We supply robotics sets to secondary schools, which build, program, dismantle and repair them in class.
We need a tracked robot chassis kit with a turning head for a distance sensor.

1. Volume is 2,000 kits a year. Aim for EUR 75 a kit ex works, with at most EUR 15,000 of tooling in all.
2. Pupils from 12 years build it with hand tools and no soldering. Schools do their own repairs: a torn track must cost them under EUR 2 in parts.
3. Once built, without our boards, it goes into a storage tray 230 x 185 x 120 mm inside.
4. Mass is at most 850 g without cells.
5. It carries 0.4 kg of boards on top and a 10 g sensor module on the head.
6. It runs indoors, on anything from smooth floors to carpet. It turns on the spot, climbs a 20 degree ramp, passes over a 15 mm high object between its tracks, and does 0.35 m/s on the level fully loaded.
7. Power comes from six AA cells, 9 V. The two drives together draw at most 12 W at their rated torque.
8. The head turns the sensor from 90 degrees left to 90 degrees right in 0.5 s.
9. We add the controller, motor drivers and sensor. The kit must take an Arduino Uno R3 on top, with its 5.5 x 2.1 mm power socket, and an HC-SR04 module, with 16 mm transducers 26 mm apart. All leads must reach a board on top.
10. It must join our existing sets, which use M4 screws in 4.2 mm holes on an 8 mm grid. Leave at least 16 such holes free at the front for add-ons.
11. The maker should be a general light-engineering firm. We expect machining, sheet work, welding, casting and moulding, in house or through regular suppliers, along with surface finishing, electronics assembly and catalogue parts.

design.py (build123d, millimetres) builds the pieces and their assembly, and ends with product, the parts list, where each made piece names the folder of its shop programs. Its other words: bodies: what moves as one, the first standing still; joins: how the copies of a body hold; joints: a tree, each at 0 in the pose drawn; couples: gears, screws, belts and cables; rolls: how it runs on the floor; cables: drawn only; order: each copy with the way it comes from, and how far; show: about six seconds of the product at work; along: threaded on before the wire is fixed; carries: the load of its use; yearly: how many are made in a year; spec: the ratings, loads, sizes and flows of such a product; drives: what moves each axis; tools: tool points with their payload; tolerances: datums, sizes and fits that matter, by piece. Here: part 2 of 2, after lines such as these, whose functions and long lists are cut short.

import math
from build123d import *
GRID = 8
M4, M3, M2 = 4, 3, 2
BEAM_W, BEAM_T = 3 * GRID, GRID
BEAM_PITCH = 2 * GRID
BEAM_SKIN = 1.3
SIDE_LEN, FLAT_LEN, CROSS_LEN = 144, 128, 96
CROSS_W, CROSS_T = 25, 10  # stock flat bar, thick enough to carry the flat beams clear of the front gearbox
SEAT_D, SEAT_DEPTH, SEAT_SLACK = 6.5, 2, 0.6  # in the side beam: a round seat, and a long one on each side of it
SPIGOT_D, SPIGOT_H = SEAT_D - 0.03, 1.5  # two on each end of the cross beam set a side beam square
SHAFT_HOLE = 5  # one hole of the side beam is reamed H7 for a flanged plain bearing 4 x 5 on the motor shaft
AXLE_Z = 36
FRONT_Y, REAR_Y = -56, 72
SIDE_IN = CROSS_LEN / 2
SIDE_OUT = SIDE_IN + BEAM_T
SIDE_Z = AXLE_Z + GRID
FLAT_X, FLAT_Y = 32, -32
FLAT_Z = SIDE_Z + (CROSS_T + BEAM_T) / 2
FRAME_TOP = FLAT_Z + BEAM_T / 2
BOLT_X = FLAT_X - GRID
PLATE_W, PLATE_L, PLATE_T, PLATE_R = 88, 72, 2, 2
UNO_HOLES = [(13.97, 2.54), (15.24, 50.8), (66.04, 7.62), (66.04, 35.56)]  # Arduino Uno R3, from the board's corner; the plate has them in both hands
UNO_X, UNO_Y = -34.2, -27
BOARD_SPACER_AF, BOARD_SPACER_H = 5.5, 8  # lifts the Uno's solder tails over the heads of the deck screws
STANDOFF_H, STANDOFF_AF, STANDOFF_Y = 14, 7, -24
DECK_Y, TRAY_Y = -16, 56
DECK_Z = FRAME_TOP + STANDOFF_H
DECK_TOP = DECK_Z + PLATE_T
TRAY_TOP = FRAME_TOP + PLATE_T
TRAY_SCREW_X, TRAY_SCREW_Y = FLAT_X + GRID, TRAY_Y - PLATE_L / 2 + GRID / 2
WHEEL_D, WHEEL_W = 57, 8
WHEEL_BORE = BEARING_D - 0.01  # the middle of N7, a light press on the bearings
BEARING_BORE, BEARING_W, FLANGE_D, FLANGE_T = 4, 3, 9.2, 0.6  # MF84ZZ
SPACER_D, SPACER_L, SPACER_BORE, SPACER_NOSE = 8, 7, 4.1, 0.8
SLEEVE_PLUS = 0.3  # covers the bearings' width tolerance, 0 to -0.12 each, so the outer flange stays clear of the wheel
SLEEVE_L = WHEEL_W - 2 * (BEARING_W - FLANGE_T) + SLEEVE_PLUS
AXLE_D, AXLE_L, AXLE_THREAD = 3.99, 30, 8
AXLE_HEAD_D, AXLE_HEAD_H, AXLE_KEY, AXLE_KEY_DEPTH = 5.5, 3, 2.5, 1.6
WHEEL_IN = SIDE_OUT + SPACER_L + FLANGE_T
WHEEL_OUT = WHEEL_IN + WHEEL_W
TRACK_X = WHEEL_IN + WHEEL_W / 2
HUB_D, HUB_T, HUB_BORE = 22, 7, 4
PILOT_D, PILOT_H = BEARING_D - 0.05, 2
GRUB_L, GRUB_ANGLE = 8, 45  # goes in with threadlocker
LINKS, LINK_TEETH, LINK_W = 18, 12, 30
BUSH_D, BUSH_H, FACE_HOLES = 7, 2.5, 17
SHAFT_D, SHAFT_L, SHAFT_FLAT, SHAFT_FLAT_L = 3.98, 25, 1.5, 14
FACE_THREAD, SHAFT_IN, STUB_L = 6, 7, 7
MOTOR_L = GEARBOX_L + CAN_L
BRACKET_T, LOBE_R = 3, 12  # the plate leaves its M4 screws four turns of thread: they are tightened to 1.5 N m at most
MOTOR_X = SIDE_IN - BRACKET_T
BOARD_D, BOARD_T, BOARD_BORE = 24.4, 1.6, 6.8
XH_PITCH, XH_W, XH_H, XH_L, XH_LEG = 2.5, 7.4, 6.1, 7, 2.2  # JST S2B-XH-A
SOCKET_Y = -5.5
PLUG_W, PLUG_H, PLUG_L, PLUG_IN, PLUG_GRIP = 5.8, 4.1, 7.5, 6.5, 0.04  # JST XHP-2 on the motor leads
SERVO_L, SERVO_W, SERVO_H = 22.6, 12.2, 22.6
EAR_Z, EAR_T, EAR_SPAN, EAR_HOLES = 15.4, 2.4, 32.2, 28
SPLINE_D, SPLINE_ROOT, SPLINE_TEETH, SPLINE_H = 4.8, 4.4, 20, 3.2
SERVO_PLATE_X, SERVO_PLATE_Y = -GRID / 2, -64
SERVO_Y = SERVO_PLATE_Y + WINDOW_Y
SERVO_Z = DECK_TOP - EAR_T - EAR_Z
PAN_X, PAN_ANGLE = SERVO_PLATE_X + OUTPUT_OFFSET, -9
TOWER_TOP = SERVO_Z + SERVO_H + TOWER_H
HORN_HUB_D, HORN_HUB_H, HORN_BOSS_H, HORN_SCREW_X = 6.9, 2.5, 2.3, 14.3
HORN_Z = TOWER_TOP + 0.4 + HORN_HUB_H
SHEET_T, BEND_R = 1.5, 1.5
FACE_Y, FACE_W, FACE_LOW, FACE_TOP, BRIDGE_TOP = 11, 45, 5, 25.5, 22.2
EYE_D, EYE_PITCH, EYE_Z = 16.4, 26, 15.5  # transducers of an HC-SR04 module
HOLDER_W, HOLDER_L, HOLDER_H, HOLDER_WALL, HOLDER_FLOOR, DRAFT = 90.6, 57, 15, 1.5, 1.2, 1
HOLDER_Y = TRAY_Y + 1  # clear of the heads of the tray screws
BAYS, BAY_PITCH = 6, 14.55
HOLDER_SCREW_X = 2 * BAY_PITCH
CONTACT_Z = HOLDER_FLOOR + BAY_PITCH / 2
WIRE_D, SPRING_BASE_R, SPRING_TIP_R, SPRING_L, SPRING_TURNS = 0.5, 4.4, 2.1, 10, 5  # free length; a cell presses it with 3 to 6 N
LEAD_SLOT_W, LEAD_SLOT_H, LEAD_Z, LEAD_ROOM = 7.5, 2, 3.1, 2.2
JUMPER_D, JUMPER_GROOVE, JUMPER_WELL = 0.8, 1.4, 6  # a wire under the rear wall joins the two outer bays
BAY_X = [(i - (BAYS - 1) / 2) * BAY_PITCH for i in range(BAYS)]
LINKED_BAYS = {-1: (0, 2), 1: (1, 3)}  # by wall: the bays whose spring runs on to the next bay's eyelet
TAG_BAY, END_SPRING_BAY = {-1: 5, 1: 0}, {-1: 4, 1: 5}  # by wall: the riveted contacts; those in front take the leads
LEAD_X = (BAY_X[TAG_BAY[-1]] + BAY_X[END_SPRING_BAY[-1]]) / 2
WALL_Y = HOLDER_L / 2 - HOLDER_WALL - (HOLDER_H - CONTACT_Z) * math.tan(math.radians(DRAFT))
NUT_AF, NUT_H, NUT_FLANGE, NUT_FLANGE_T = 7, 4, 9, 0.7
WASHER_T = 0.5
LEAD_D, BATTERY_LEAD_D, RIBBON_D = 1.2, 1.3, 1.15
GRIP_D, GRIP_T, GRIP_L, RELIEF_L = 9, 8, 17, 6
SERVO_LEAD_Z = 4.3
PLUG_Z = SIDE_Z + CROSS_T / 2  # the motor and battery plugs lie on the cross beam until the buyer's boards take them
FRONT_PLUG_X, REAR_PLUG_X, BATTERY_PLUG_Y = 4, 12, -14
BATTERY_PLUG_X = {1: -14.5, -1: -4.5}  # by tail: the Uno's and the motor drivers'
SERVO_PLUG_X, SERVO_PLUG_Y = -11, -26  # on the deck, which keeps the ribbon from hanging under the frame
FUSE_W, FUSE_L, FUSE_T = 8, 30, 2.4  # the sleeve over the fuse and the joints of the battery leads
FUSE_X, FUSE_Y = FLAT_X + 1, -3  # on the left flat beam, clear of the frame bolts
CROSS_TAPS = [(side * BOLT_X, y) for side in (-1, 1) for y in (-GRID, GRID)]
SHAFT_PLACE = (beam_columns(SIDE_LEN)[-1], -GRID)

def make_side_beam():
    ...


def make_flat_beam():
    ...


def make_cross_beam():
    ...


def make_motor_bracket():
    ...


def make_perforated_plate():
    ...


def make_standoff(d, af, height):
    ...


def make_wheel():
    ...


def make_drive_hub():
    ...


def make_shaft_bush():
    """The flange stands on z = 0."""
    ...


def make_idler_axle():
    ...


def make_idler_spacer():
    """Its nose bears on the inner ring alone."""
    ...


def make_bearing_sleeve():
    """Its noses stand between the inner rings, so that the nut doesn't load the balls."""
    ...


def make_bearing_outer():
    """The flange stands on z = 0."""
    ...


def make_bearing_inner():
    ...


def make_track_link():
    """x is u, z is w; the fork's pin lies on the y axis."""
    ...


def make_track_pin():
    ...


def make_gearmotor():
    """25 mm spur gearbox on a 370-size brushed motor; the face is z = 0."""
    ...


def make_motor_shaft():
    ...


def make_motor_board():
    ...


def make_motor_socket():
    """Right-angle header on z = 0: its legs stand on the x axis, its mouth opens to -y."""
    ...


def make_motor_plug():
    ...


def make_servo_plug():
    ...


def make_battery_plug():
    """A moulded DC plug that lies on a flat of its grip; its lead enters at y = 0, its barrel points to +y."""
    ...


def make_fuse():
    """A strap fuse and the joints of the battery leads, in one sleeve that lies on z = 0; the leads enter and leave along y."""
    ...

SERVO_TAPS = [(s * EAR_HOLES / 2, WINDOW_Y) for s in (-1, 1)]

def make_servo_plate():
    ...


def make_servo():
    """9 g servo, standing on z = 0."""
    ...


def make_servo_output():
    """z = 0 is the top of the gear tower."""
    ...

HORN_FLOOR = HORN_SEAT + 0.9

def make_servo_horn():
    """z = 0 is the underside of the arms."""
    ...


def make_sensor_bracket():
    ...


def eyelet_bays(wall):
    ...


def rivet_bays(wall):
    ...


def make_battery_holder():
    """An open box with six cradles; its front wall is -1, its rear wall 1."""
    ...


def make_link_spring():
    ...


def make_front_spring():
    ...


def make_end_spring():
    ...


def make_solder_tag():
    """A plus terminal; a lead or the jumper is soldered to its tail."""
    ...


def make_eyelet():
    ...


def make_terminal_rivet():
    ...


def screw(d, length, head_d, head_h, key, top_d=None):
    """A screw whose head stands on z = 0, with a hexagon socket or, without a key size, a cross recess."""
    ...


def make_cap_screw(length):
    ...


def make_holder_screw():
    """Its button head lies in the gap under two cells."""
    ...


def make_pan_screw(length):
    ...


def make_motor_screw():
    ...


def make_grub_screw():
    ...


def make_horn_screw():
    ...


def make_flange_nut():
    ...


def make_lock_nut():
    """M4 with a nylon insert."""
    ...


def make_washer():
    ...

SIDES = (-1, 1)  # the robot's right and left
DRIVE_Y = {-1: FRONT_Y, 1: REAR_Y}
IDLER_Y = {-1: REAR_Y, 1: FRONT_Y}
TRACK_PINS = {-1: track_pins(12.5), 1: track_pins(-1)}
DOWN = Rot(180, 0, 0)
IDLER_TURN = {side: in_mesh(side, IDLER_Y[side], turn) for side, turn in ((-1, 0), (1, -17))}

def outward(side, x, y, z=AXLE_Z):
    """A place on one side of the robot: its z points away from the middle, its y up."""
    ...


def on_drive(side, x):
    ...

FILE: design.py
def on_motor(side):
    return outward(side, MOTOR_X, DRIVE_Y[side])


def on_board(side):
    return on_motor(side) * Pos(0, 0, -MOTOR_L) * Rot(0, 180, 0)


def in_socket(side):
    return on_board(side) * Pos(0, SOCKET_Y - XH_LEG - XH_L + PLUG_IN - PLUG_L, BOARD_T + (XH_H - PLUG_H) / 2)


def bearing_seats(side):
    return [outward(side, WHEEL_IN, IDLER_Y[side]) * DOWN, outward(side, WHEEL_OUT + SLEEVE_PLUS, IDLER_Y[side])]


def link_places(side):
    """Each link lies on the chord from its pin to the next, lugs inward."""
    # The whole link stretches; it is drawn as moulded, with the next pin pressed into its tongue
    pins = TRACK_PINS[side]
    return [Plane((side * TRACK_X, *a), x_dir=(0, b[0] - a[0], b[1] - a[1]), z_dir=(0, a[1] - b[1], b[0] - a[0])).location
            for a, b in zip(pins, pins[1:] + pins[:1])]


def on_wall(wall, bay):
    """A contact's place on the front (-1) or rear (1) wall; its z points at the cell."""
    lean = math.radians(DRAFT)
    return Plane((BAY_X[bay], HOLDER_Y + wall * WALL_Y, TRAY_TOP + CONTACT_Z), x_dir=(1, 0, 0), z_dir=(0, -wall * math.cos(lean), math.sin(lean))).location


PAN = Pos(PAN_X, SERVO_Y, HORN_Z) * Rot(0, 0, PAN_ANGLE)
BRACKET_SCREWS = [(side, y, z) for side in SIDES for y, z in ((DRIVE_Y[side], AXLE_Z + BEAM_PITCH), (DRIVE_Y[side] - side * BEAM_PITCH, AXLE_Z))]
STANDOFFS = [(side * BOLT_X, STANDOFF_Y) for side in SIDES]
TRAY_SCREWS = [(side * TRAY_SCREW_X, TRAY_SCREW_Y) for side in SIDES]
HOLDER_SCREWS = [(side * HOLDER_SCREW_X, TRAY_Y) for side in SIDES]
PLATE_SCREWS = [(SERVO_PLATE_X + side * 1.5 * GRID, SERVO_PLATE_Y + 2 * GRID) for side in SIDES]
BOARD_SPACERS = [(UNO_X + x, DECK_Y + UNO_Y + y) for x, y in UNO_HOLES if y < 50]  # a solder joint crowds the Uno's fourth hole

if __name__ == "__main__":
    side_beam, flat_beam, plate, bracket = make_side_beam(), make_flat_beam(), make_perforated_plate(), make_motor_bracket()
    wheel, hub, axle, spacer, sleeve = make_wheel(), make_drive_hub(), make_idler_axle(), make_idler_spacer(), make_bearing_sleeve()
    outer_ring, inner_ring, link, pin = make_bearing_outer(), make_bearing_inner(), make_track_link(), make_track_pin()
    motor, shaft, board, socket, motor_plug = make_gearmotor(), make_motor_shaft(), make_motor_board(), make_motor_socket(), make_motor_plug()
    link_spring, front_spring, end_spring, tag = make_link_spring(), make_front_spring(), make_end_spring(), make_solder_tag()
    wall_eyelet, rivet, standoff = make_eyelet(), make_terminal_rivet(), make_standoff(M4, STANDOFF_AF, STANDOFF_H)
    board_spacer, spacer_screw, battery_plug = make_standoff(M3, BOARD_SPACER_AF, BOARD_SPACER_H), screw(M3, 5, 5.5, 3, 2.5), make_battery_plug()
    m4x8, m4x12, m4x14 = (make_cap_screw(length) for length in (8, 12, 14))
    nut, washer, motor_screw, grub, horn_screw = make_flange_nut(), make_washer(), make_motor_screw(), make_grub_screw(), make_horn_screw()
    holder_screw, shaft_bush, lock_nut, servo_screw = make_holder_screw(), make_shaft_bush(), make_lock_nut(), make_pan_screw(10)
    assembly = Compound(children=[
        Pos(0, 0, SIDE_Z) * make_cross_beam(),  # Cross beam-1
        *[outward(s, SIDE_IN + BEAM_T / 2, (FRONT_Y + REAR_Y) / 2, SIDE_Z) * side_beam for s in SIDES],  # Side beam
        *[Pos(s * FLAT_X, FLAT_Y, FLAT_Z) * Rot(0, 0, 90) * flat_beam for s in SIDES],  # Flat beam
        *[outward(s, SIDE_OUT, y, SIDE_Z) * m4x14 for s in SIDES for y in (-GRID, GRID)],  # Side screw
        *[Pos(x, y, FRAME_TOP) * m4x14 for x, y in CROSS_TAPS],  # Frame bolt
        *[on_motor(s) * bracket for s in SIDES],  # Motor bracket
        *[outward(s, SIDE_OUT + WASHER_T, y, z) * m4x12 for s, y, z in BRACKET_SCREWS],  # Bracket screw
        *[outward(s, SIDE_OUT, y, z) * washer for s, y, z in BRACKET_SCREWS],  # Spring washer
        *[on_motor(s) * motor for s in SIDES],  # Gearmotor
        *[on_drive(s, MOTOR_X) * Rot(0, 0, GRUB_ANGLE) * shaft for s in SIDES],  # Motor shaft
        *[on_motor(s) * Pos(h * FACE_HOLES / 2, 0, BRACKET_T - 0.04) * motor_screw for s in SIDES for h in (-1, 1)],  # Motor screw
        *[on_board(s) * board for s in SIDES],  # Motor board
        *[on_board(s) * Pos(0, SOCKET_Y, BOARD_T) * socket for s in SIDES],  # Motor socket
        *[in_socket(s) * motor_plug for s in SIDES],  # Motor plug
        *[outward(s, SIDE_OUT, DRIVE_Y[s]) * shaft_bush for s in SIDES],  # Shaft bush
        *[on_drive(s, WHEEL_IN - HUB_T) * hub for s in SIDES],  # Drive hub
        *[on_drive(s, WHEEL_IN - HUB_T / 2) * Rot(0, 0, GRUB_ANGLE) * Pos(SHAFT_FLAT + GRUB_L, 0) * Rot(0, 90, 0) * grub for s in SIDES],  # Grub screw
        *[on_drive(s, WHEEL_IN) * wheel for s in SIDES],  # Wheel
        *[on_drive(s, WHEEL_OUT) * Pos(h * GRID, 0) * m4x14 for s in SIDES for h in (-1, 1)],  # Hub screw
        *[outward(s, WHEEL_IN, IDLER_Y[s]) * Rot(0, 0, IDLER_TURN[s]) * wheel for s in SIDES],  # Wheel
        *[seat * outer_ring for s in SIDES for seat in bearing_seats(s)],  # Bearing outer ring
        *[seat * inner_ring for s in SIDES for seat in bearing_seats(s)],  # Bearing inner ring
        *[outward(s, WHEEL_IN + BEARING_W - FLANGE_T, IDLER_Y[s]) * sleeve for s in SIDES],  # Bearing sleeve
        *[outward(s, SIDE_OUT, IDLER_Y[s]) * spacer for s in SIDES],  # Idler spacer
        *[outward(s, WHEEL_OUT + SLEEVE_PLUS + FLANGE_T, IDLER_Y[s]) * axle for s in SIDES],  # Idler axle
        *[outward(s, SIDE_IN, IDLER_Y[s]) * DOWN * nut for s in SIDES],  # Axle nut
        *[place * link for s in SIDES for place in link_places(s)],  # Track link
        *[outward(s, TRACK_X - LINK_W / 2, y, z) * pin for s in SIDES for y, z in TRACK_PINS[s]],  # Track pin
        Pos(0, TRAY_Y, FRAME_TOP) * plate,  # Battery tray-1
        *[Pos(x, y, TRAY_TOP) * m4x14 for x, y in TRAY_SCREWS],  # Tray screw
        *[Pos(x, y, FRAME_TOP - BEAM_T) * DOWN * nut for x, y in TRAY_SCREWS],  # Tray nut
        Pos(0, HOLDER_Y, TRAY_TOP) * make_battery_holder(),  # Battery holder-1
        *[Pos(x, y, TRAY_TOP + HOLDER_FLOOR) * holder_screw for x, y in HOLDER_SCREWS],  # Holder screw
        *[Pos(x, y, FRAME_TOP) * DOWN * lock_nut for x, y in HOLDER_SCREWS],  # Holder nut
        *[on_wall(1, bay) * link_spring for bay in LINKED_BAYS[1]],  # Contact spring
        *[on_wall(-1, bay) * front_spring for bay in LINKED_BAYS[-1]],  # Front contact spring
        *[on_wall(w, bay) * wall_eyelet for w in (-1, 1) for bay in eyelet_bays(w)],  # Eyelet
        *[on_wall(w, END_SPRING_BAY[w]) * Rot(0, 0, 90 - 90 * w) * end_spring for w in (-1, 1)],  # Minus spring
        *[on_wall(w, TAG_BAY[w]) * Rot(0, 0, 90 - 90 * w) * tag for w in (-1, 1)],  # Plus tag
        *[on_wall(w, bay) * rivet for w in (-1, 1) for bay in rivet_bays(w)],  # Terminal rivet
        *[Pos(x, y, FRAME_TOP) * standoff for x, y in STANDOFFS],  # Standoff
        *[Pos(x, y, FRAME_TOP - BEAM_T) * DOWN * m4x14 for x, y in STANDOFFS],  # Standoff screw
        Pos(0, DECK_Y, DECK_Z) * plate,  # Deck-1
        *[Pos(x, y, DECK_TOP) * m4x8 for x, y in STANDOFFS],  # Deck screw
        Pos(SERVO_PLATE_X, SERVO_PLATE_Y, DECK_TOP) * make_servo_plate(),  # Servo plate-1
        *[Pos(x, y, DECK_TOP + PLATE_T) * m4x8 for x, y in PLATE_SCREWS],  # Plate screw
        *[Pos(x, y, DECK_Z) * DOWN * nut for x, y in PLATE_SCREWS],  # Plate nut
        Pos(SERVO_PLATE_X, SERVO_Y, SERVO_Z) * make_servo(),  # Servo-1
        *[Pos(SERVO_PLATE_X + x, SERVO_Y, SERVO_Z + EAR_Z) * DOWN * servo_screw for x, _ in SERVO_TAPS],  # Servo screw
        PAN * Pos(0, 0, TOWER_TOP - HORN_Z) * make_servo_output(),  # Servo output-1
        PAN * make_servo_horn(),  # Servo horn-1
        PAN * Pos(0, 0, HORN_FLOOR) * make_pan_screw(5),  # Spline screw-1
        PAN * Pos(0, 0, -SHEET_T) * make_sensor_bracket(),  # Sensor bracket-1
        *[PAN * Pos(s * HORN_SCREW_X, 0, -SHEET_T) * DOWN * horn_screw for s in SIDES],  # Horn screw
        Pos(FRONT_PLUG_X, PLUG_L, PLUG_Z) * Rot(0, 0, 180) * motor_plug,  # Driver plug-1
        Pos(REAR_PLUG_X, -PLUG_L, PLUG_Z) * motor_plug,  # Driver plug-2
        Pos(SERVO_PLUG_X, SERVO_PLUG_Y, DECK_TOP) * Rot(0, 0, 180) * make_servo_plug(),  # Servo plug-1
        *[Pos(x, BATTERY_PLUG_Y, PLUG_Z) * battery_plug for x in BATTERY_PLUG_X.values()],  # Battery plug
        Pos(FUSE_X, FUSE_Y, FRAME_TOP) * make_fuse(),  # Fuse-1
        *[Pos(x, y, DECK_TOP) * board_spacer for x, y in BOARD_SPACERS],  # Board spacer
        *[Pos(x, y, DECK_Z) * DOWN * spacer_screw for x, y in BOARD_SPACERS],  # Spacer screw
    ])


# ======== Product


def copies(name, *numbers):
    return [f"{name}-{n}" for n in numbers]


def thread(d, pitch, start, end, male=False):
    return {"male": male, "d": d, "pitch": pitch, "from": list(start), "to": list(end)}


def put(names, way, travel):
    return {"put": names if isinstance(names, list) else [names], "from": [round(v, 4) for v in way], "travel": travel}


def lead(d, finish, *points):
    """A wire through (point, direction) pairs on the frame."""
    return {"d": d, "finish": finish, "through": [["frame", [round(v, 2) for v in p], list(way)] for p, way in points]}


UP, UNDER = (0, 0, 1), (0, 0, -1)
SIDE_NAME = {-1: "right", 1: "left"}
NUMBER = {-1: 1, 1: 2}
RED, BLACK = "#b5142e anodised aluminium", "#26282b anodised aluminium"
FLANGE_NUT = {"bought": "M4 serrated flange nut, 7 across flats, small 9 mm flange", "material": "steel", "finish": "nickel", "grams": 1, "threads": [thread(M4, 0.7, (0, 0, 0), (0, 0, NUT_H))]}
GEARMOTOR = "25 mm geared DC motor 9 V, 45:1, 185 rpm, 0.5 N m and 1.9 A stalled, long 4 x 25 D shaft"
SERVO = "9 g micro servo 4.8 to 6 V, 0.18 N m, 250:1 gears, with potentiometer and control board"
HOLDER = "wired battery holder for six AA cells in series, 9 V, with springs, eyelets and 150 mm leads of 22 AWG"
BEARING = "flanged ball bearing MF84ZZ 4 x 8 x 3"
XH_PLUG = {"bought": "JST XHP-2 keyed plug 3 A", "material": "PA6", "finish": "white plastic", "grams": 0.3}


def pair(name, side):
    return copies(name, 2 * NUMBER[side] - 1, 2 * NUMBER[side])


def one(name, side):
    return f"{name}-{NUMBER[side]}"


def idler(side):
    return f"Wheel-{NUMBER[side] + 2}"


def track(name, side):
    first = (NUMBER[side] - 1) * LINKS + 1
    return copies(name, *range(first, first + LINKS))


def side_steps(s):
    """One side, built aside: beam, motor, driven wheel and idler."""
    out, inward, name = (s, 0, 0), (-s, 0, 0), SIDE_NAME[s]
    grub_way = (on_drive(s, 0) * Rot(0, 0, GRUB_ANGLE)).x_axis.direction
    rings = list(zip(pair("Bearing outer ring", s), pair("Bearing inner ring", s)))
    return [
        {"group": f"{name} motor", "steps": [
            {"put": [one("Gearmotor", s), one("Motor shaft", s)]},
            {"group": f"{name} board", "steps": [{"put": [one("Motor board", s)]}, put(one("Motor socket", s), inward, 10)]},
            put(f"@{name} board", inward, 15), put(one("Motor bracket", s), out, 30), put(pair("Motor screw", s), out, 30)]},
        # A flat punch presses the second bearing on both rings, until the sleeve stops it
        {"group": f"{name} idler", "steps": [
            {"put": [idler(s)]}, put(list(rings[0]), inward, 10), put(one("Bearing sleeve", s), out, 12), put(list(rings[1]), out, 10),
            put(one("Idler axle", s), out, 35), put(one("Idler spacer", s), inward, 25)]},
        # The bush centres the motor's shaft while the bracket's screws are tightened in their clearance holes
        {"group": f"{name} side", "steps": [
            {"put": [one("Side beam", s)]}, put(one("Shaft bush", s), out, 10), put(f"@{name} motor", inward, 30), put(pair("Spring washer", s), out, 20), put(pair("Bracket screw", s), out, 25),
            put(one("Drive hub", s), out, 20), put(one("Grub screw", s), grub_way, 12), put(one("Wheel", s), out, 15), put(pair("Hub screw", s), out, 20),
            put(f"@{name} idler", out, 25), put(one("Axle nut", s), inward, 12)]},
    ]


def track_steps(s):
    """Each link is pinned to the one before, and the last pin closes the loop."""
    links, pins = track("Track link", s), track("Track pin", s)
    steps = []
    for i, place in enumerate(link_places(s)):
        steps.append(put(links[i], -place.z_axis.direction, 15))
        if i:
            steps.append(put(pins[i], (s, 0, 0), LINK_W + 5))
    return steps + [put(pins[0], (s, 0, 0), LINK_W + 5)]


def motor_lead(side, core, finish):
    """From the plug under the motor's board to the free plug, in a loop that is long enough to reach a board on the deck."""
    start = (in_socket(side) * Pos(-side * core * XH_PITCH / 2, 0, PLUG_H / 2)).position
    way, end_x = -side, (FRONT_PLUG_X if side < 0 else REAR_PLUG_X) + core * XH_PITCH / 2
    x, over_x = start.X + core * 0.8, end_x - core * 0.5
    climb = ((x - 2, -38, 54), (-1, 3, 3)) if side < 0 else ((over_x, 18, 51), (0, -2, 3))
    return lead(LEAD_D, finish, (start, UNDER), ((x, start.Y + way * 4.5, start.Z - 4.3), (0, way, 0)), ((x, start.Y + way * 10, start.Z + 3), (0, way, 4)), climb,
                ((over_x, way * 8, LOOP_TOP), (0, way, 0)), ((over_x, way * 17, (LOOP_TOP + PLUG_Z) / 2), UNDER), ((end_x, way * PLUG_L, PLUG_Z + PLUG_H / 2), (0, side, 0)))


def servo_lead(core, finish):
    """One core of the ribbon: out of the case, up past the servo plate, and in a loop on the deck to its plug."""
    e, z = core * RIBBON_D, DECK_TOP + 1.3
    return lead(RIBBON_D, finish, ((SERVO_PLATE_X + SERVO_L / 2, SERVO_Y + e, SERVO_Z + SERVO_LEAD_Z), (1, 0, 0)), ((16 + e / 2, SERVO_Y + 1 + e, 67), UP),
                ((17 + e, -57, z), (0, 1, 0)), ((17 + e, 2, z), (0, 1, 0)), ((3, 16 + e, z), (-1, 0, 0)), ((SERVO_PLUG_X - e, 2, z), (0, -1, 0)),
                ((SERVO_PLUG_X - core * 2.54, SERVO_PLUG_Y, z), (0, -1, 0)))


def battery_lead(core, finish):
    """From its terminal out by the slot in the front wall, and down into the fuse's sleeve."""
    e, z = core * BATTERY_LEAD_D, TRAY_TOP + LEAD_Z
    return lead(BATTERY_LEAD_D, finish, ((LEAD_X + core * (BAY_PITCH / 2 - 1), FRONT_WALL + WALL_RUN, z), (-core, 0, 0)),
                ((LEAD_X + e, FRONT_WALL + WALL_RUN - LEAD_BEND, z), (0, -1, 0)), ((FUSE_X + e, FUSE_Y + FUSE_L / 2, FRAME_TOP + FUSE_T / 2), (0, -1, 0)))


def battery_tail(tail, core, finish):
    """From the fuse's sleeve in a loop under the deck that lets the plug reach a board on top; the Uno's tail runs outside the drivers' and higher."""
    half, z = core * BATTERY_LEAD_D / 2, 61 + 1.5 * tail
    e, x = tail * BATTERY_LEAD_D + half, BATTERY_PLUG_X[tail] - half
    return lead(BATTERY_LEAD_D, finish, ((FUSE_X + e, FUSE_Y - FUSE_L / 2, FRAME_TOP + FUSE_T / 2), (0, -1, 0)), ((FUSE_X + e, -32, z), (0, -1, 0)),
                ((25 + e, -50 - e, z), (-1, -1, 0)), ((BATTERY_PLUG_X[tail] + 14, -57 - e, z), (-1, 0, 0)), ((x, -42, 59), (0, 8, -1)),
                ((x, BATTERY_PLUG_Y, PLUG_Z + GRIP_T / 2), (0, 1, 0)))


def jumper():
    """Inside the holder: from the rear plus tag to the rear minus spring."""
    y, low, high = REAR_WALL - JUMPER_GROOVE / 2, TRAY_TOP + JUMPER_GROOVE / 2, TRAY_TOP + CONTACT_Z - SPRING_BASE_R - WIRE_D
    return lead(JUMPER_D, "nickel", ((BAY_X[0], y, high), UNDER), ((BAY_X[0] + high - low, y, low), (1, 0, 0)),
                ((BAY_X[-1] - high + low, y, low), (1, 0, 0)), ((BAY_X[-1], y, high), UP))


LOOP_TOP = DECK_Z - 4
SKIN_Z = (BEAM_T - BEAM_SKIN) / 2
FRONT_WALL, REAR_WALL = HOLDER_Y - WALL_Y, HOLDER_Y + WALL_Y
WALL_RUN, LEAD_BEND = 1.1, 4.5  # a lead's distance from the end wall, and the radius of its turn
HOLDER_PARTS = ["Battery holder-1", *[f"{name}-{n}" for name in ("Contact spring", "Front contact spring", "Minus spring", "Plus tag") for n in (1, 2)],
                *copies("Eyelet", 1, 2, 3, 4), *copies("Terminal rivet", 1, 2, 3, 4)]

product = {
    "name": "Tracked robot tank chassis kit",
    "yearly": 2000,
    "pieces": {
        "Cross beam": {"folder": "cross_beam", "material": "aluminium 6061-T6", "finish": RED},
        "Side beam": {"folder": "side_beam", "material": "aluminium 6063-T6", "finish": RED},
        "Flat beam": {"folder": "flat_beam", "material": "aluminium 6063-T6", "finish": RED},
        "Motor bracket": {"folder": "motor_bracket", "material": "aluminium 6061-T6", "finish": RED},
        "Wheel": {"folder": "wheel", "material": "aluminium 6063-T6", "finish": RED},
        "Drive hub": {"folder": "drive_hub", "material": "aluminium 6061-T6", "finish": RED},
        "Idler axle": {"folder": "idler_axle", "material": "stainless steel 303", "finish": "stainless steel",
                       "threads": [thread(M4, 0.7, (0, 0, -AXLE_L), (0, 0, AXLE_THREAD - AXLE_L), True)]},
        "Idler spacer": {"folder": "idler_spacer", "material": "aluminium 6061-T6", "finish": BLACK},
        "Bearing sleeve": {"folder": "bearing_sleeve", "material": "brass C360", "finish": "brass"},
        "Track link": {"folder": "track_link", "material": "silicone", "finish": "black rubber"},
        "Deck": {"folder": "perforated_plate", "material": "aluminium 5052-H32", "finish": BLACK},
        "Battery tray": {"folder": "perforated_plate", "material": "aluminium 5052-H32", "finish": BLACK},
        "Servo plate": {"folder": "servo_plate", "material": "aluminium 5052-H32", "finish": RED},
        "Sensor bracket": {"folder": "sensor_bracket", "material": "aluminium 5052-H32", "finish": RED},
        "Motor board": {"folder": "motor_board", "material": "FR4", "finish": "black plastic"},
        "Gearmotor": {"bought": GEARMOTOR, "material": "steel", "finish": "zinc steel", "grams": 86,
                      "threads": [thread(M3, 0.5, (s * FACE_HOLES / 2, 0, 0), (s * FACE_HOLES / 2, 0, -FACE_THREAD)) for s in SIDES]},
        "Motor shaft": {"bought": GEARMOTOR, "material": "steel", "finish": "steel", "grams": 4},
        "Motor socket": {"bought": "JST S2B-XH-A keyed header 3 A", "material": "PA6", "finish": "white plastic", "grams": 0.4},
        "Motor plug": XH_PLUG,
        "Driver plug": XH_PLUG,
        "Servo plug": {"bought": "three-way servo plug 2.54 mm 3 A", "material": "PA6", "finish": "black plastic", "grams": 0.5},
        "Battery plug": {"bought": "DC barrel plug 5.5 x 2.1, centre positive, 5 A", "material": "PVC", "finish": "black plastic", "grams": 3},
        "Fuse": {"bought": "self-resetting strap fuse 15 V, holds 1.9 A, trips at 3.9 A, sleeved with the joints of the battery leads", "material": "PVC", "finish": "black plastic", "grams": 1},
        "Servo": {"bought": SERVO, "material": "PC", "finish": "#1c4fc4 plastic", "grams": 8.5},
        "Servo output": {"bought": SERVO, "material": "acetal (POM)", "finish": "white plastic", "grams": 0.5,
                         "threads": [thread(M2, 0.4, (0, 0, SPLINE_H), (0, 0, SPLINE_H - 6))]},
        "Servo horn": {"bought": "two-arm micro servo horn, 20-tooth spline", "material": "PA6", "finish": "white plastic", "grams": 0.4},
        "Bearing outer ring": {"bought": BEARING, "material": "steel", "finish": "steel", "grams": 0.45},
        "Bearing inner ring": {"bought": BEARING, "material": "steel", "finish": "steel", "grams": 0.2},
        "Track pin": {"bought": "ISO2338 2x30", "finish": "nickel"},
        "Standoff": {"bought": "aluminium hexagon standoff M4 x 14, tapped through", "material": "aluminium 6061-T6", "finish": BLACK, "grams": 1.2,
                     "threads": [thread(M4, 0.7, (0, 0, 0), (0, 0, STANDOFF_H))]},
        "Battery holder": {"bought": HOLDER, "material": "ABS", "finish": "black plastic", "grams": 19},
        **{name: {"bought": HOLDER, "material": "spring steel", "finish": "nickel", "grams": 0.2} for name in ("Contact spring", "Front contact spring", "Minus spring")},
        **{name: {"bought": HOLDER, "material": "brass", "finish": "nickel"} for name in ("Plus tag", "Eyelet", "Terminal rivet")},
        **{name: {"bought": "ISO4762 M4x14", "finish": "nickel"} for name in ("Side screw", "Frame bolt", "Hub screw", "Tray screw", "Standoff screw")},
        **{name: {"bought": "ISO4762 M4x8", "finish": "nickel"} for name in ("Deck screw", "Plate screw")},
        **{name: FLANGE_NUT for name in ("Axle nut", "Tray nut", "Plate nut")},
        "Bracket screw": {"bought": "ISO4762 M4x12", "finish": "nickel"},
        "Spring washer": {"bought": "DIN137 M4", "finish": "nickel"},
        "Shaft bush": {"bought": "flanged polymer plain bearing 4 x 5 x 4, flange 9.5 x 0.5, bore E10 once pressed into an H7 seat", "material": "PA6", "finish": "dark grey plastic"},
        "Holder screw": {"bought": "ISO7380 M4x10", "finish": "blackened steel"},
        "Holder nut": {"bought": "ISO10511 M4", "finish": "nickel"},
        "Motor screw": {"bought": "ISO10642 M3x8", "finish": "nickel"},
        "Grub screw": {"bought": "ISO4026 M3x8"},
        "Board spacer": {"bought": "nylon hexagon spacer M3 x 8, tapped through", "material": "PA6", "finish": "black plastic", "grams": 0.2,
                         "threads": [thread(M3, 0.5, (0, 0, 0), (0, 0, BOARD_SPACER_H))]},
        "Spacer screw": {"bought": "ISO4762 M3x5", "finish": "nickel"},
        "Servo screw": {"bought": "ISO7045 M2x10", "finish": "nickel"},
        "Spline screw": {"bought": "ISO7045 M2x5", "finish": "nickel"},
        "Horn screw": {"bought": "TAPPING 2.2x6.5", "finish": "nickel"},
    },
    "bodies": {
        "frame": ["Cross beam-1"],
        **{f"{SIDE_NAME[s]} drive wheel": [one("Motor shaft", s), one("Drive hub", s), one("Grub screw", s), one("Wheel", s), *pair("Hub screw", s)] for s in SIDES},
        **{f"{SIDE_NAME[s]} idler wheel": [idler(s), *pair("Bearing outer ring", s)] for s in SIDES},
        "pan head": ["Servo output-1", "Servo horn-1", "Spline screw-1", "Sensor bracket-1", *copies("Horn screw", 1, 2)],
    },
    "joins": [
        *[[ring, idler(s), "press"] for s in SIDES for ring in pair("Bearing outer ring", s)],
        *[[one("Shaft bush", s), one("Side beam", s), "press"] for s in SIDES],
        *[[p, k, "press"] for s in SIDES for p, k in zip(track("Track pin", s), track("Track link", s))],
        *[[one("Motor board", s), one(other, s), "solder"] for s in SIDES for other in ("Gearmotor", "Motor socket")],
        *[[one("Motor plug", s), one("Motor socket", s), "press"] for s in SIDES],  # held by its contacts and friction lock, and pulled out by hand
        # The free plugs hang on their leads until the buyer's boards take them; here they are parked on the cross beam and the deck
        *[[name, "Cross beam-1", "rests"] for name in ("Driver plug-1", "Driver plug-2", "Battery plug-1", "Battery plug-2")],
        ["Servo plug-1", "Deck-1", "rests"],
        ["Fuse-1", "Flat beam-2", "rests"],
    ],

    "joints": [
        *[{"name": f"{SIDE_NAME[s]} drive", "type": "hinge", "on": "frame", "moves": f"{SIDE_NAME[s]} drive wheel",
           "at": [s * MOTOR_X, DRIVE_Y[s], AXLE_Z], "axis": [1, 0, 0]} for s in SIDES],
        *[{"name": f"{SIDE_NAME[s]} idler", "type": "hinge", "on": "frame", "moves": f"{SIDE_NAME[s]} idler wheel",
           "at": [s * TRACK_X, IDLER_Y[s], AXLE_Z], "axis": [1, 0, 0]} for s in SIDES],
        {"name": "pan", "type": "hinge", "on": "frame", "moves": "pan head", "at": [PAN_X, SERVO_Y, TOWER_TOP], "axis": [0, 0, 1],
         "range": [-90 - PAN_ANGLE, 90 - PAN_ANGLE]},
    ],
    "couples": [{"follows": f"{SIDE_NAME[s]} idler", "drive": f"{SIDE_NAME[s]} drive", "between": [idler(s), one("Wheel", s)], "belt": track("Track link", s)[0]} for s in SIDES],
    "rolls": {"along": [0, -1, 0], "wheels": [[f"{SIDE_NAME[s]} drive", one("Wheel", s)] for s in SIDES]},
    "drives": [
        *[{"joint": f"{SIDE_NAME[s]} drive", "by": [one("Gearmotor", s), one("Motor shaft", s)], "rated": 0.15, "peak": 0.5, "speed": 1110} for s in SIDES],
        {"joint": "pan", "by": ["Servo-1", "Servo output-1"], "rated": 0.06, "peak": 0.18, "speed": 600},
    ],
    "tools": [{"on": "Sensor bracket-1", "at": [round(v, 1) for v in (PAN * Pos(0, -FACE_Y, EYE_Z - SHEET_T)).position], "payload_kg": 0.01},
              {"on": "Deck-1", "at": [GRID / 2, DECK_Y - GRID / 2, DECK_TOP], "payload_kg": 0.4}],
    # The kit is sold without cells, controller, motor driver or switch: its five leads end in plugs for the buyer's boards on the deck.
    # 9 V rail: six AA cells in series, a self-resetting fuse (holds 1.9 A, trips at 3.9 A) in the plus lead, then two tails of red and black
    # 22 AWG (7 A), each to a battery plug (5 A): one for the Uno, one for the motor drivers.
    # It gives 1.3 A at rated torque. All three drives stalled ask 4.5 A at 9 V; alkaline cells sag to 3.4 A, and 0.36 N m a motor.
    # 5 V rail: the regulator of the buyer's board, 0.7 A with the servo stalled; it comes in at the servo plug.
    # Right (front) motor: one H-bridge, 0.65 A rated and 1.9 A stalled; Driver plug-1, two 24 AWG cores, Motor plug-1, socket and terminal board.
    # Left (rear) motor: the same by Driver plug-2 and Motor plug-2. The motors face opposite ways, so one is reversed for straight travel.
    # Pan servo: its own driver and potentiometer are inside it; ground, 5 V and a 1 to 2 ms pulse come by the three-core ribbon.
    # There is no brake, encoder, fan or stop button; pulling the drivers' battery plug cuts both tracks, and pulling the Uno's cuts the servo.
    "cables": [
        *[motor_lead(s, core, finish) for s in SIDES for core, finish in ((-1, "black rubber"), (1, "red plastic"))],
        *[servo_lead(core, finish) for core, finish in ((-1, "#f08a1c plastic"), (0, "#d8341c plastic"), (1, "#5a2a1c plastic"))],
        battery_lead(1, "red plastic"), battery_lead(-1, "black rubber"), jumper(),
        *[battery_tail(tail, core, finish) for tail in BATTERY_PLUG_X for core, finish in ((-1, "black rubber"), (1, "red plastic"))],
    ],
    "order": [
        {"put": ["Cross beam-1"]},
        *[step for s in SIDES for step in side_steps(s) + [put(f"@{SIDE_NAME[s]} side", (s, 0, 0), 70), put(pair("Side screw", s), (s, 0, 0), 20)]],
        put(copies("Flat beam", 1, 2), UP, 20), put(copies("Frame bolt", 1, 2, 3, 4), UP, 25),
        {"group": "battery pack", "steps": [
            {"put": ["Battery tray-1"]}, put(HOLDER_PARTS, UP, 10), put(copies("Holder screw", 1, 2), UP, 25), put(copies("Holder nut", 1, 2), UNDER, 10)]},
        put("@battery pack", UP, 30), put(copies("Tray screw", 1, 2), UP, 35), put(copies("Tray nut", 1, 2), UNDER, 25),
        put(copies("Motor plug", 1, 2), UNDER, 10), put(["Driver plug-1", "Driver plug-2", "Battery plug-1", "Battery plug-2", "Fuse-1"], UP, 30),
        put(copies("Standoff", 1, 2), UP, 20), put(copies("Standoff screw", 1, 2), UNDER, 25),
        {"group": "sensor head", "steps": [{"put": ["Sensor bracket-1"]}, put("Servo horn-1", UP, 30), put(copies("Horn screw", 1, 2), UNDER, 10)]},
        {"group": "deck", "steps": [
            {"put": ["Servo plate-1"]}, put(["Servo-1", "Servo output-1"], UNDER, 20), put(copies("Servo screw", 1, 2), UNDER, 30),
            put("Deck-1", UNDER, 25), put(copies("Plate screw", 1, 2), UP, 15), put(copies("Plate nut", 1, 2), UNDER, 20),
            put(copies("Board spacer", 1, 2, 3), UP, 15), put(copies("Spacer screw", 1, 2, 3), UNDER, 15)]},
        put("@deck", UP, 30), put(copies("Deck screw", 1, 2), UP, 15), put("@sensor head", UP, 10), put("Spline screw-1", UP, 30),
        put("Servo plug-1", UP, 30),
        *[step for s in SIDES for step in track_steps(s)],
    ],
    "show": [
        {"move": {"roll": 200}, "seconds": 1.5},
        {"move": {"pan": 85}, "seconds": 0.8},
        {"move": {"pan": -70}, "seconds": 1.2},
        {"move": {"pan": 0}, "seconds": 0.6},
        {"move": {"roll": 0}, "seconds": 1.5},
    ],
    "tolerances": {
        "Wheel": {"general": "ISO 2768-mK", "datums": [[0, WHEEL_BORE / 2 + 1, 0], [0, 0, WHEEL_W / 2]],
                  "features": [{"at": [0, 0, WHEEL_W / 2], "size": "JS7", "ra": 0.8}, {"at": [0, WHEEL_BORE / 2 + 1, WHEEL_W], "place": 0.03}]},
        "Bearing sleeve": {"general": "ISO 2768-mK", "datums": [[(SPACER_BORE + AXLE_HEAD_D) / 4, 0, 0]],
                           "features": [{"at": [(SPACER_BORE + AXLE_HEAD_D) / 4, 0, SLEEVE_L], "place": 0.03}]},
        "Drive hub": {"general": "ISO 2768-mK", "datums": [[HUB_D / 4, HUB_D / 4, HUB_T], [0, 0, 1]],
                      "features": [{"at": [0, 0, 1], "size": "H7"}, {"at": [PILOT_D / 2, 0, HUB_T + PILOT_H / 2], "size": "h8"}]},
        "Cross beam": {"general": "ISO 2768-mK", "datums": [[CROSS_LEN / 2, 0, 0], [0, 0, CROSS_T / 2]],
                       "features": [{"at": [end * (CROSS_LEN + SPIGOT_H) / 2, y, SPIGOT_D / 2], "size": "h8"} for end in SIDES for y in (-GRID, GRID)]},
        "Side beam": {"general": "ISO 2768-mK", "datums": [[GRID, 0, -BEAM_T / 2], [0, SEAT_D / 2, -SKIN_Z]],
                      "features": [{"at": [0, SEAT_D / 2, -SKIN_Z], "size": "H8"},
                                   *[{"at": [end * BEAM_PITCH, way * SEAT_D / 2, -SKIN_Z], "place": 0.015} for end in SIDES for way in SIDES],
                                   {"at": [SHAFT_PLACE[0] + SHAFT_HOLE / 2, SHAFT_PLACE[1], SKIN_Z], "size": "H7", "position": 0.1}]},
        "Idler axle": {"general": "ISO 2768-mK", "features": [{"at": [AXLE_D / 2, 0, -WHEEL_W / 2], "size": "js7", "ra": 0.8}]},
    },
    "carries": [{"on": ["Deck-1"], "newtons": 4}],
    "spec": {"grams": 770, "volts": 9, "watts": 12},
}
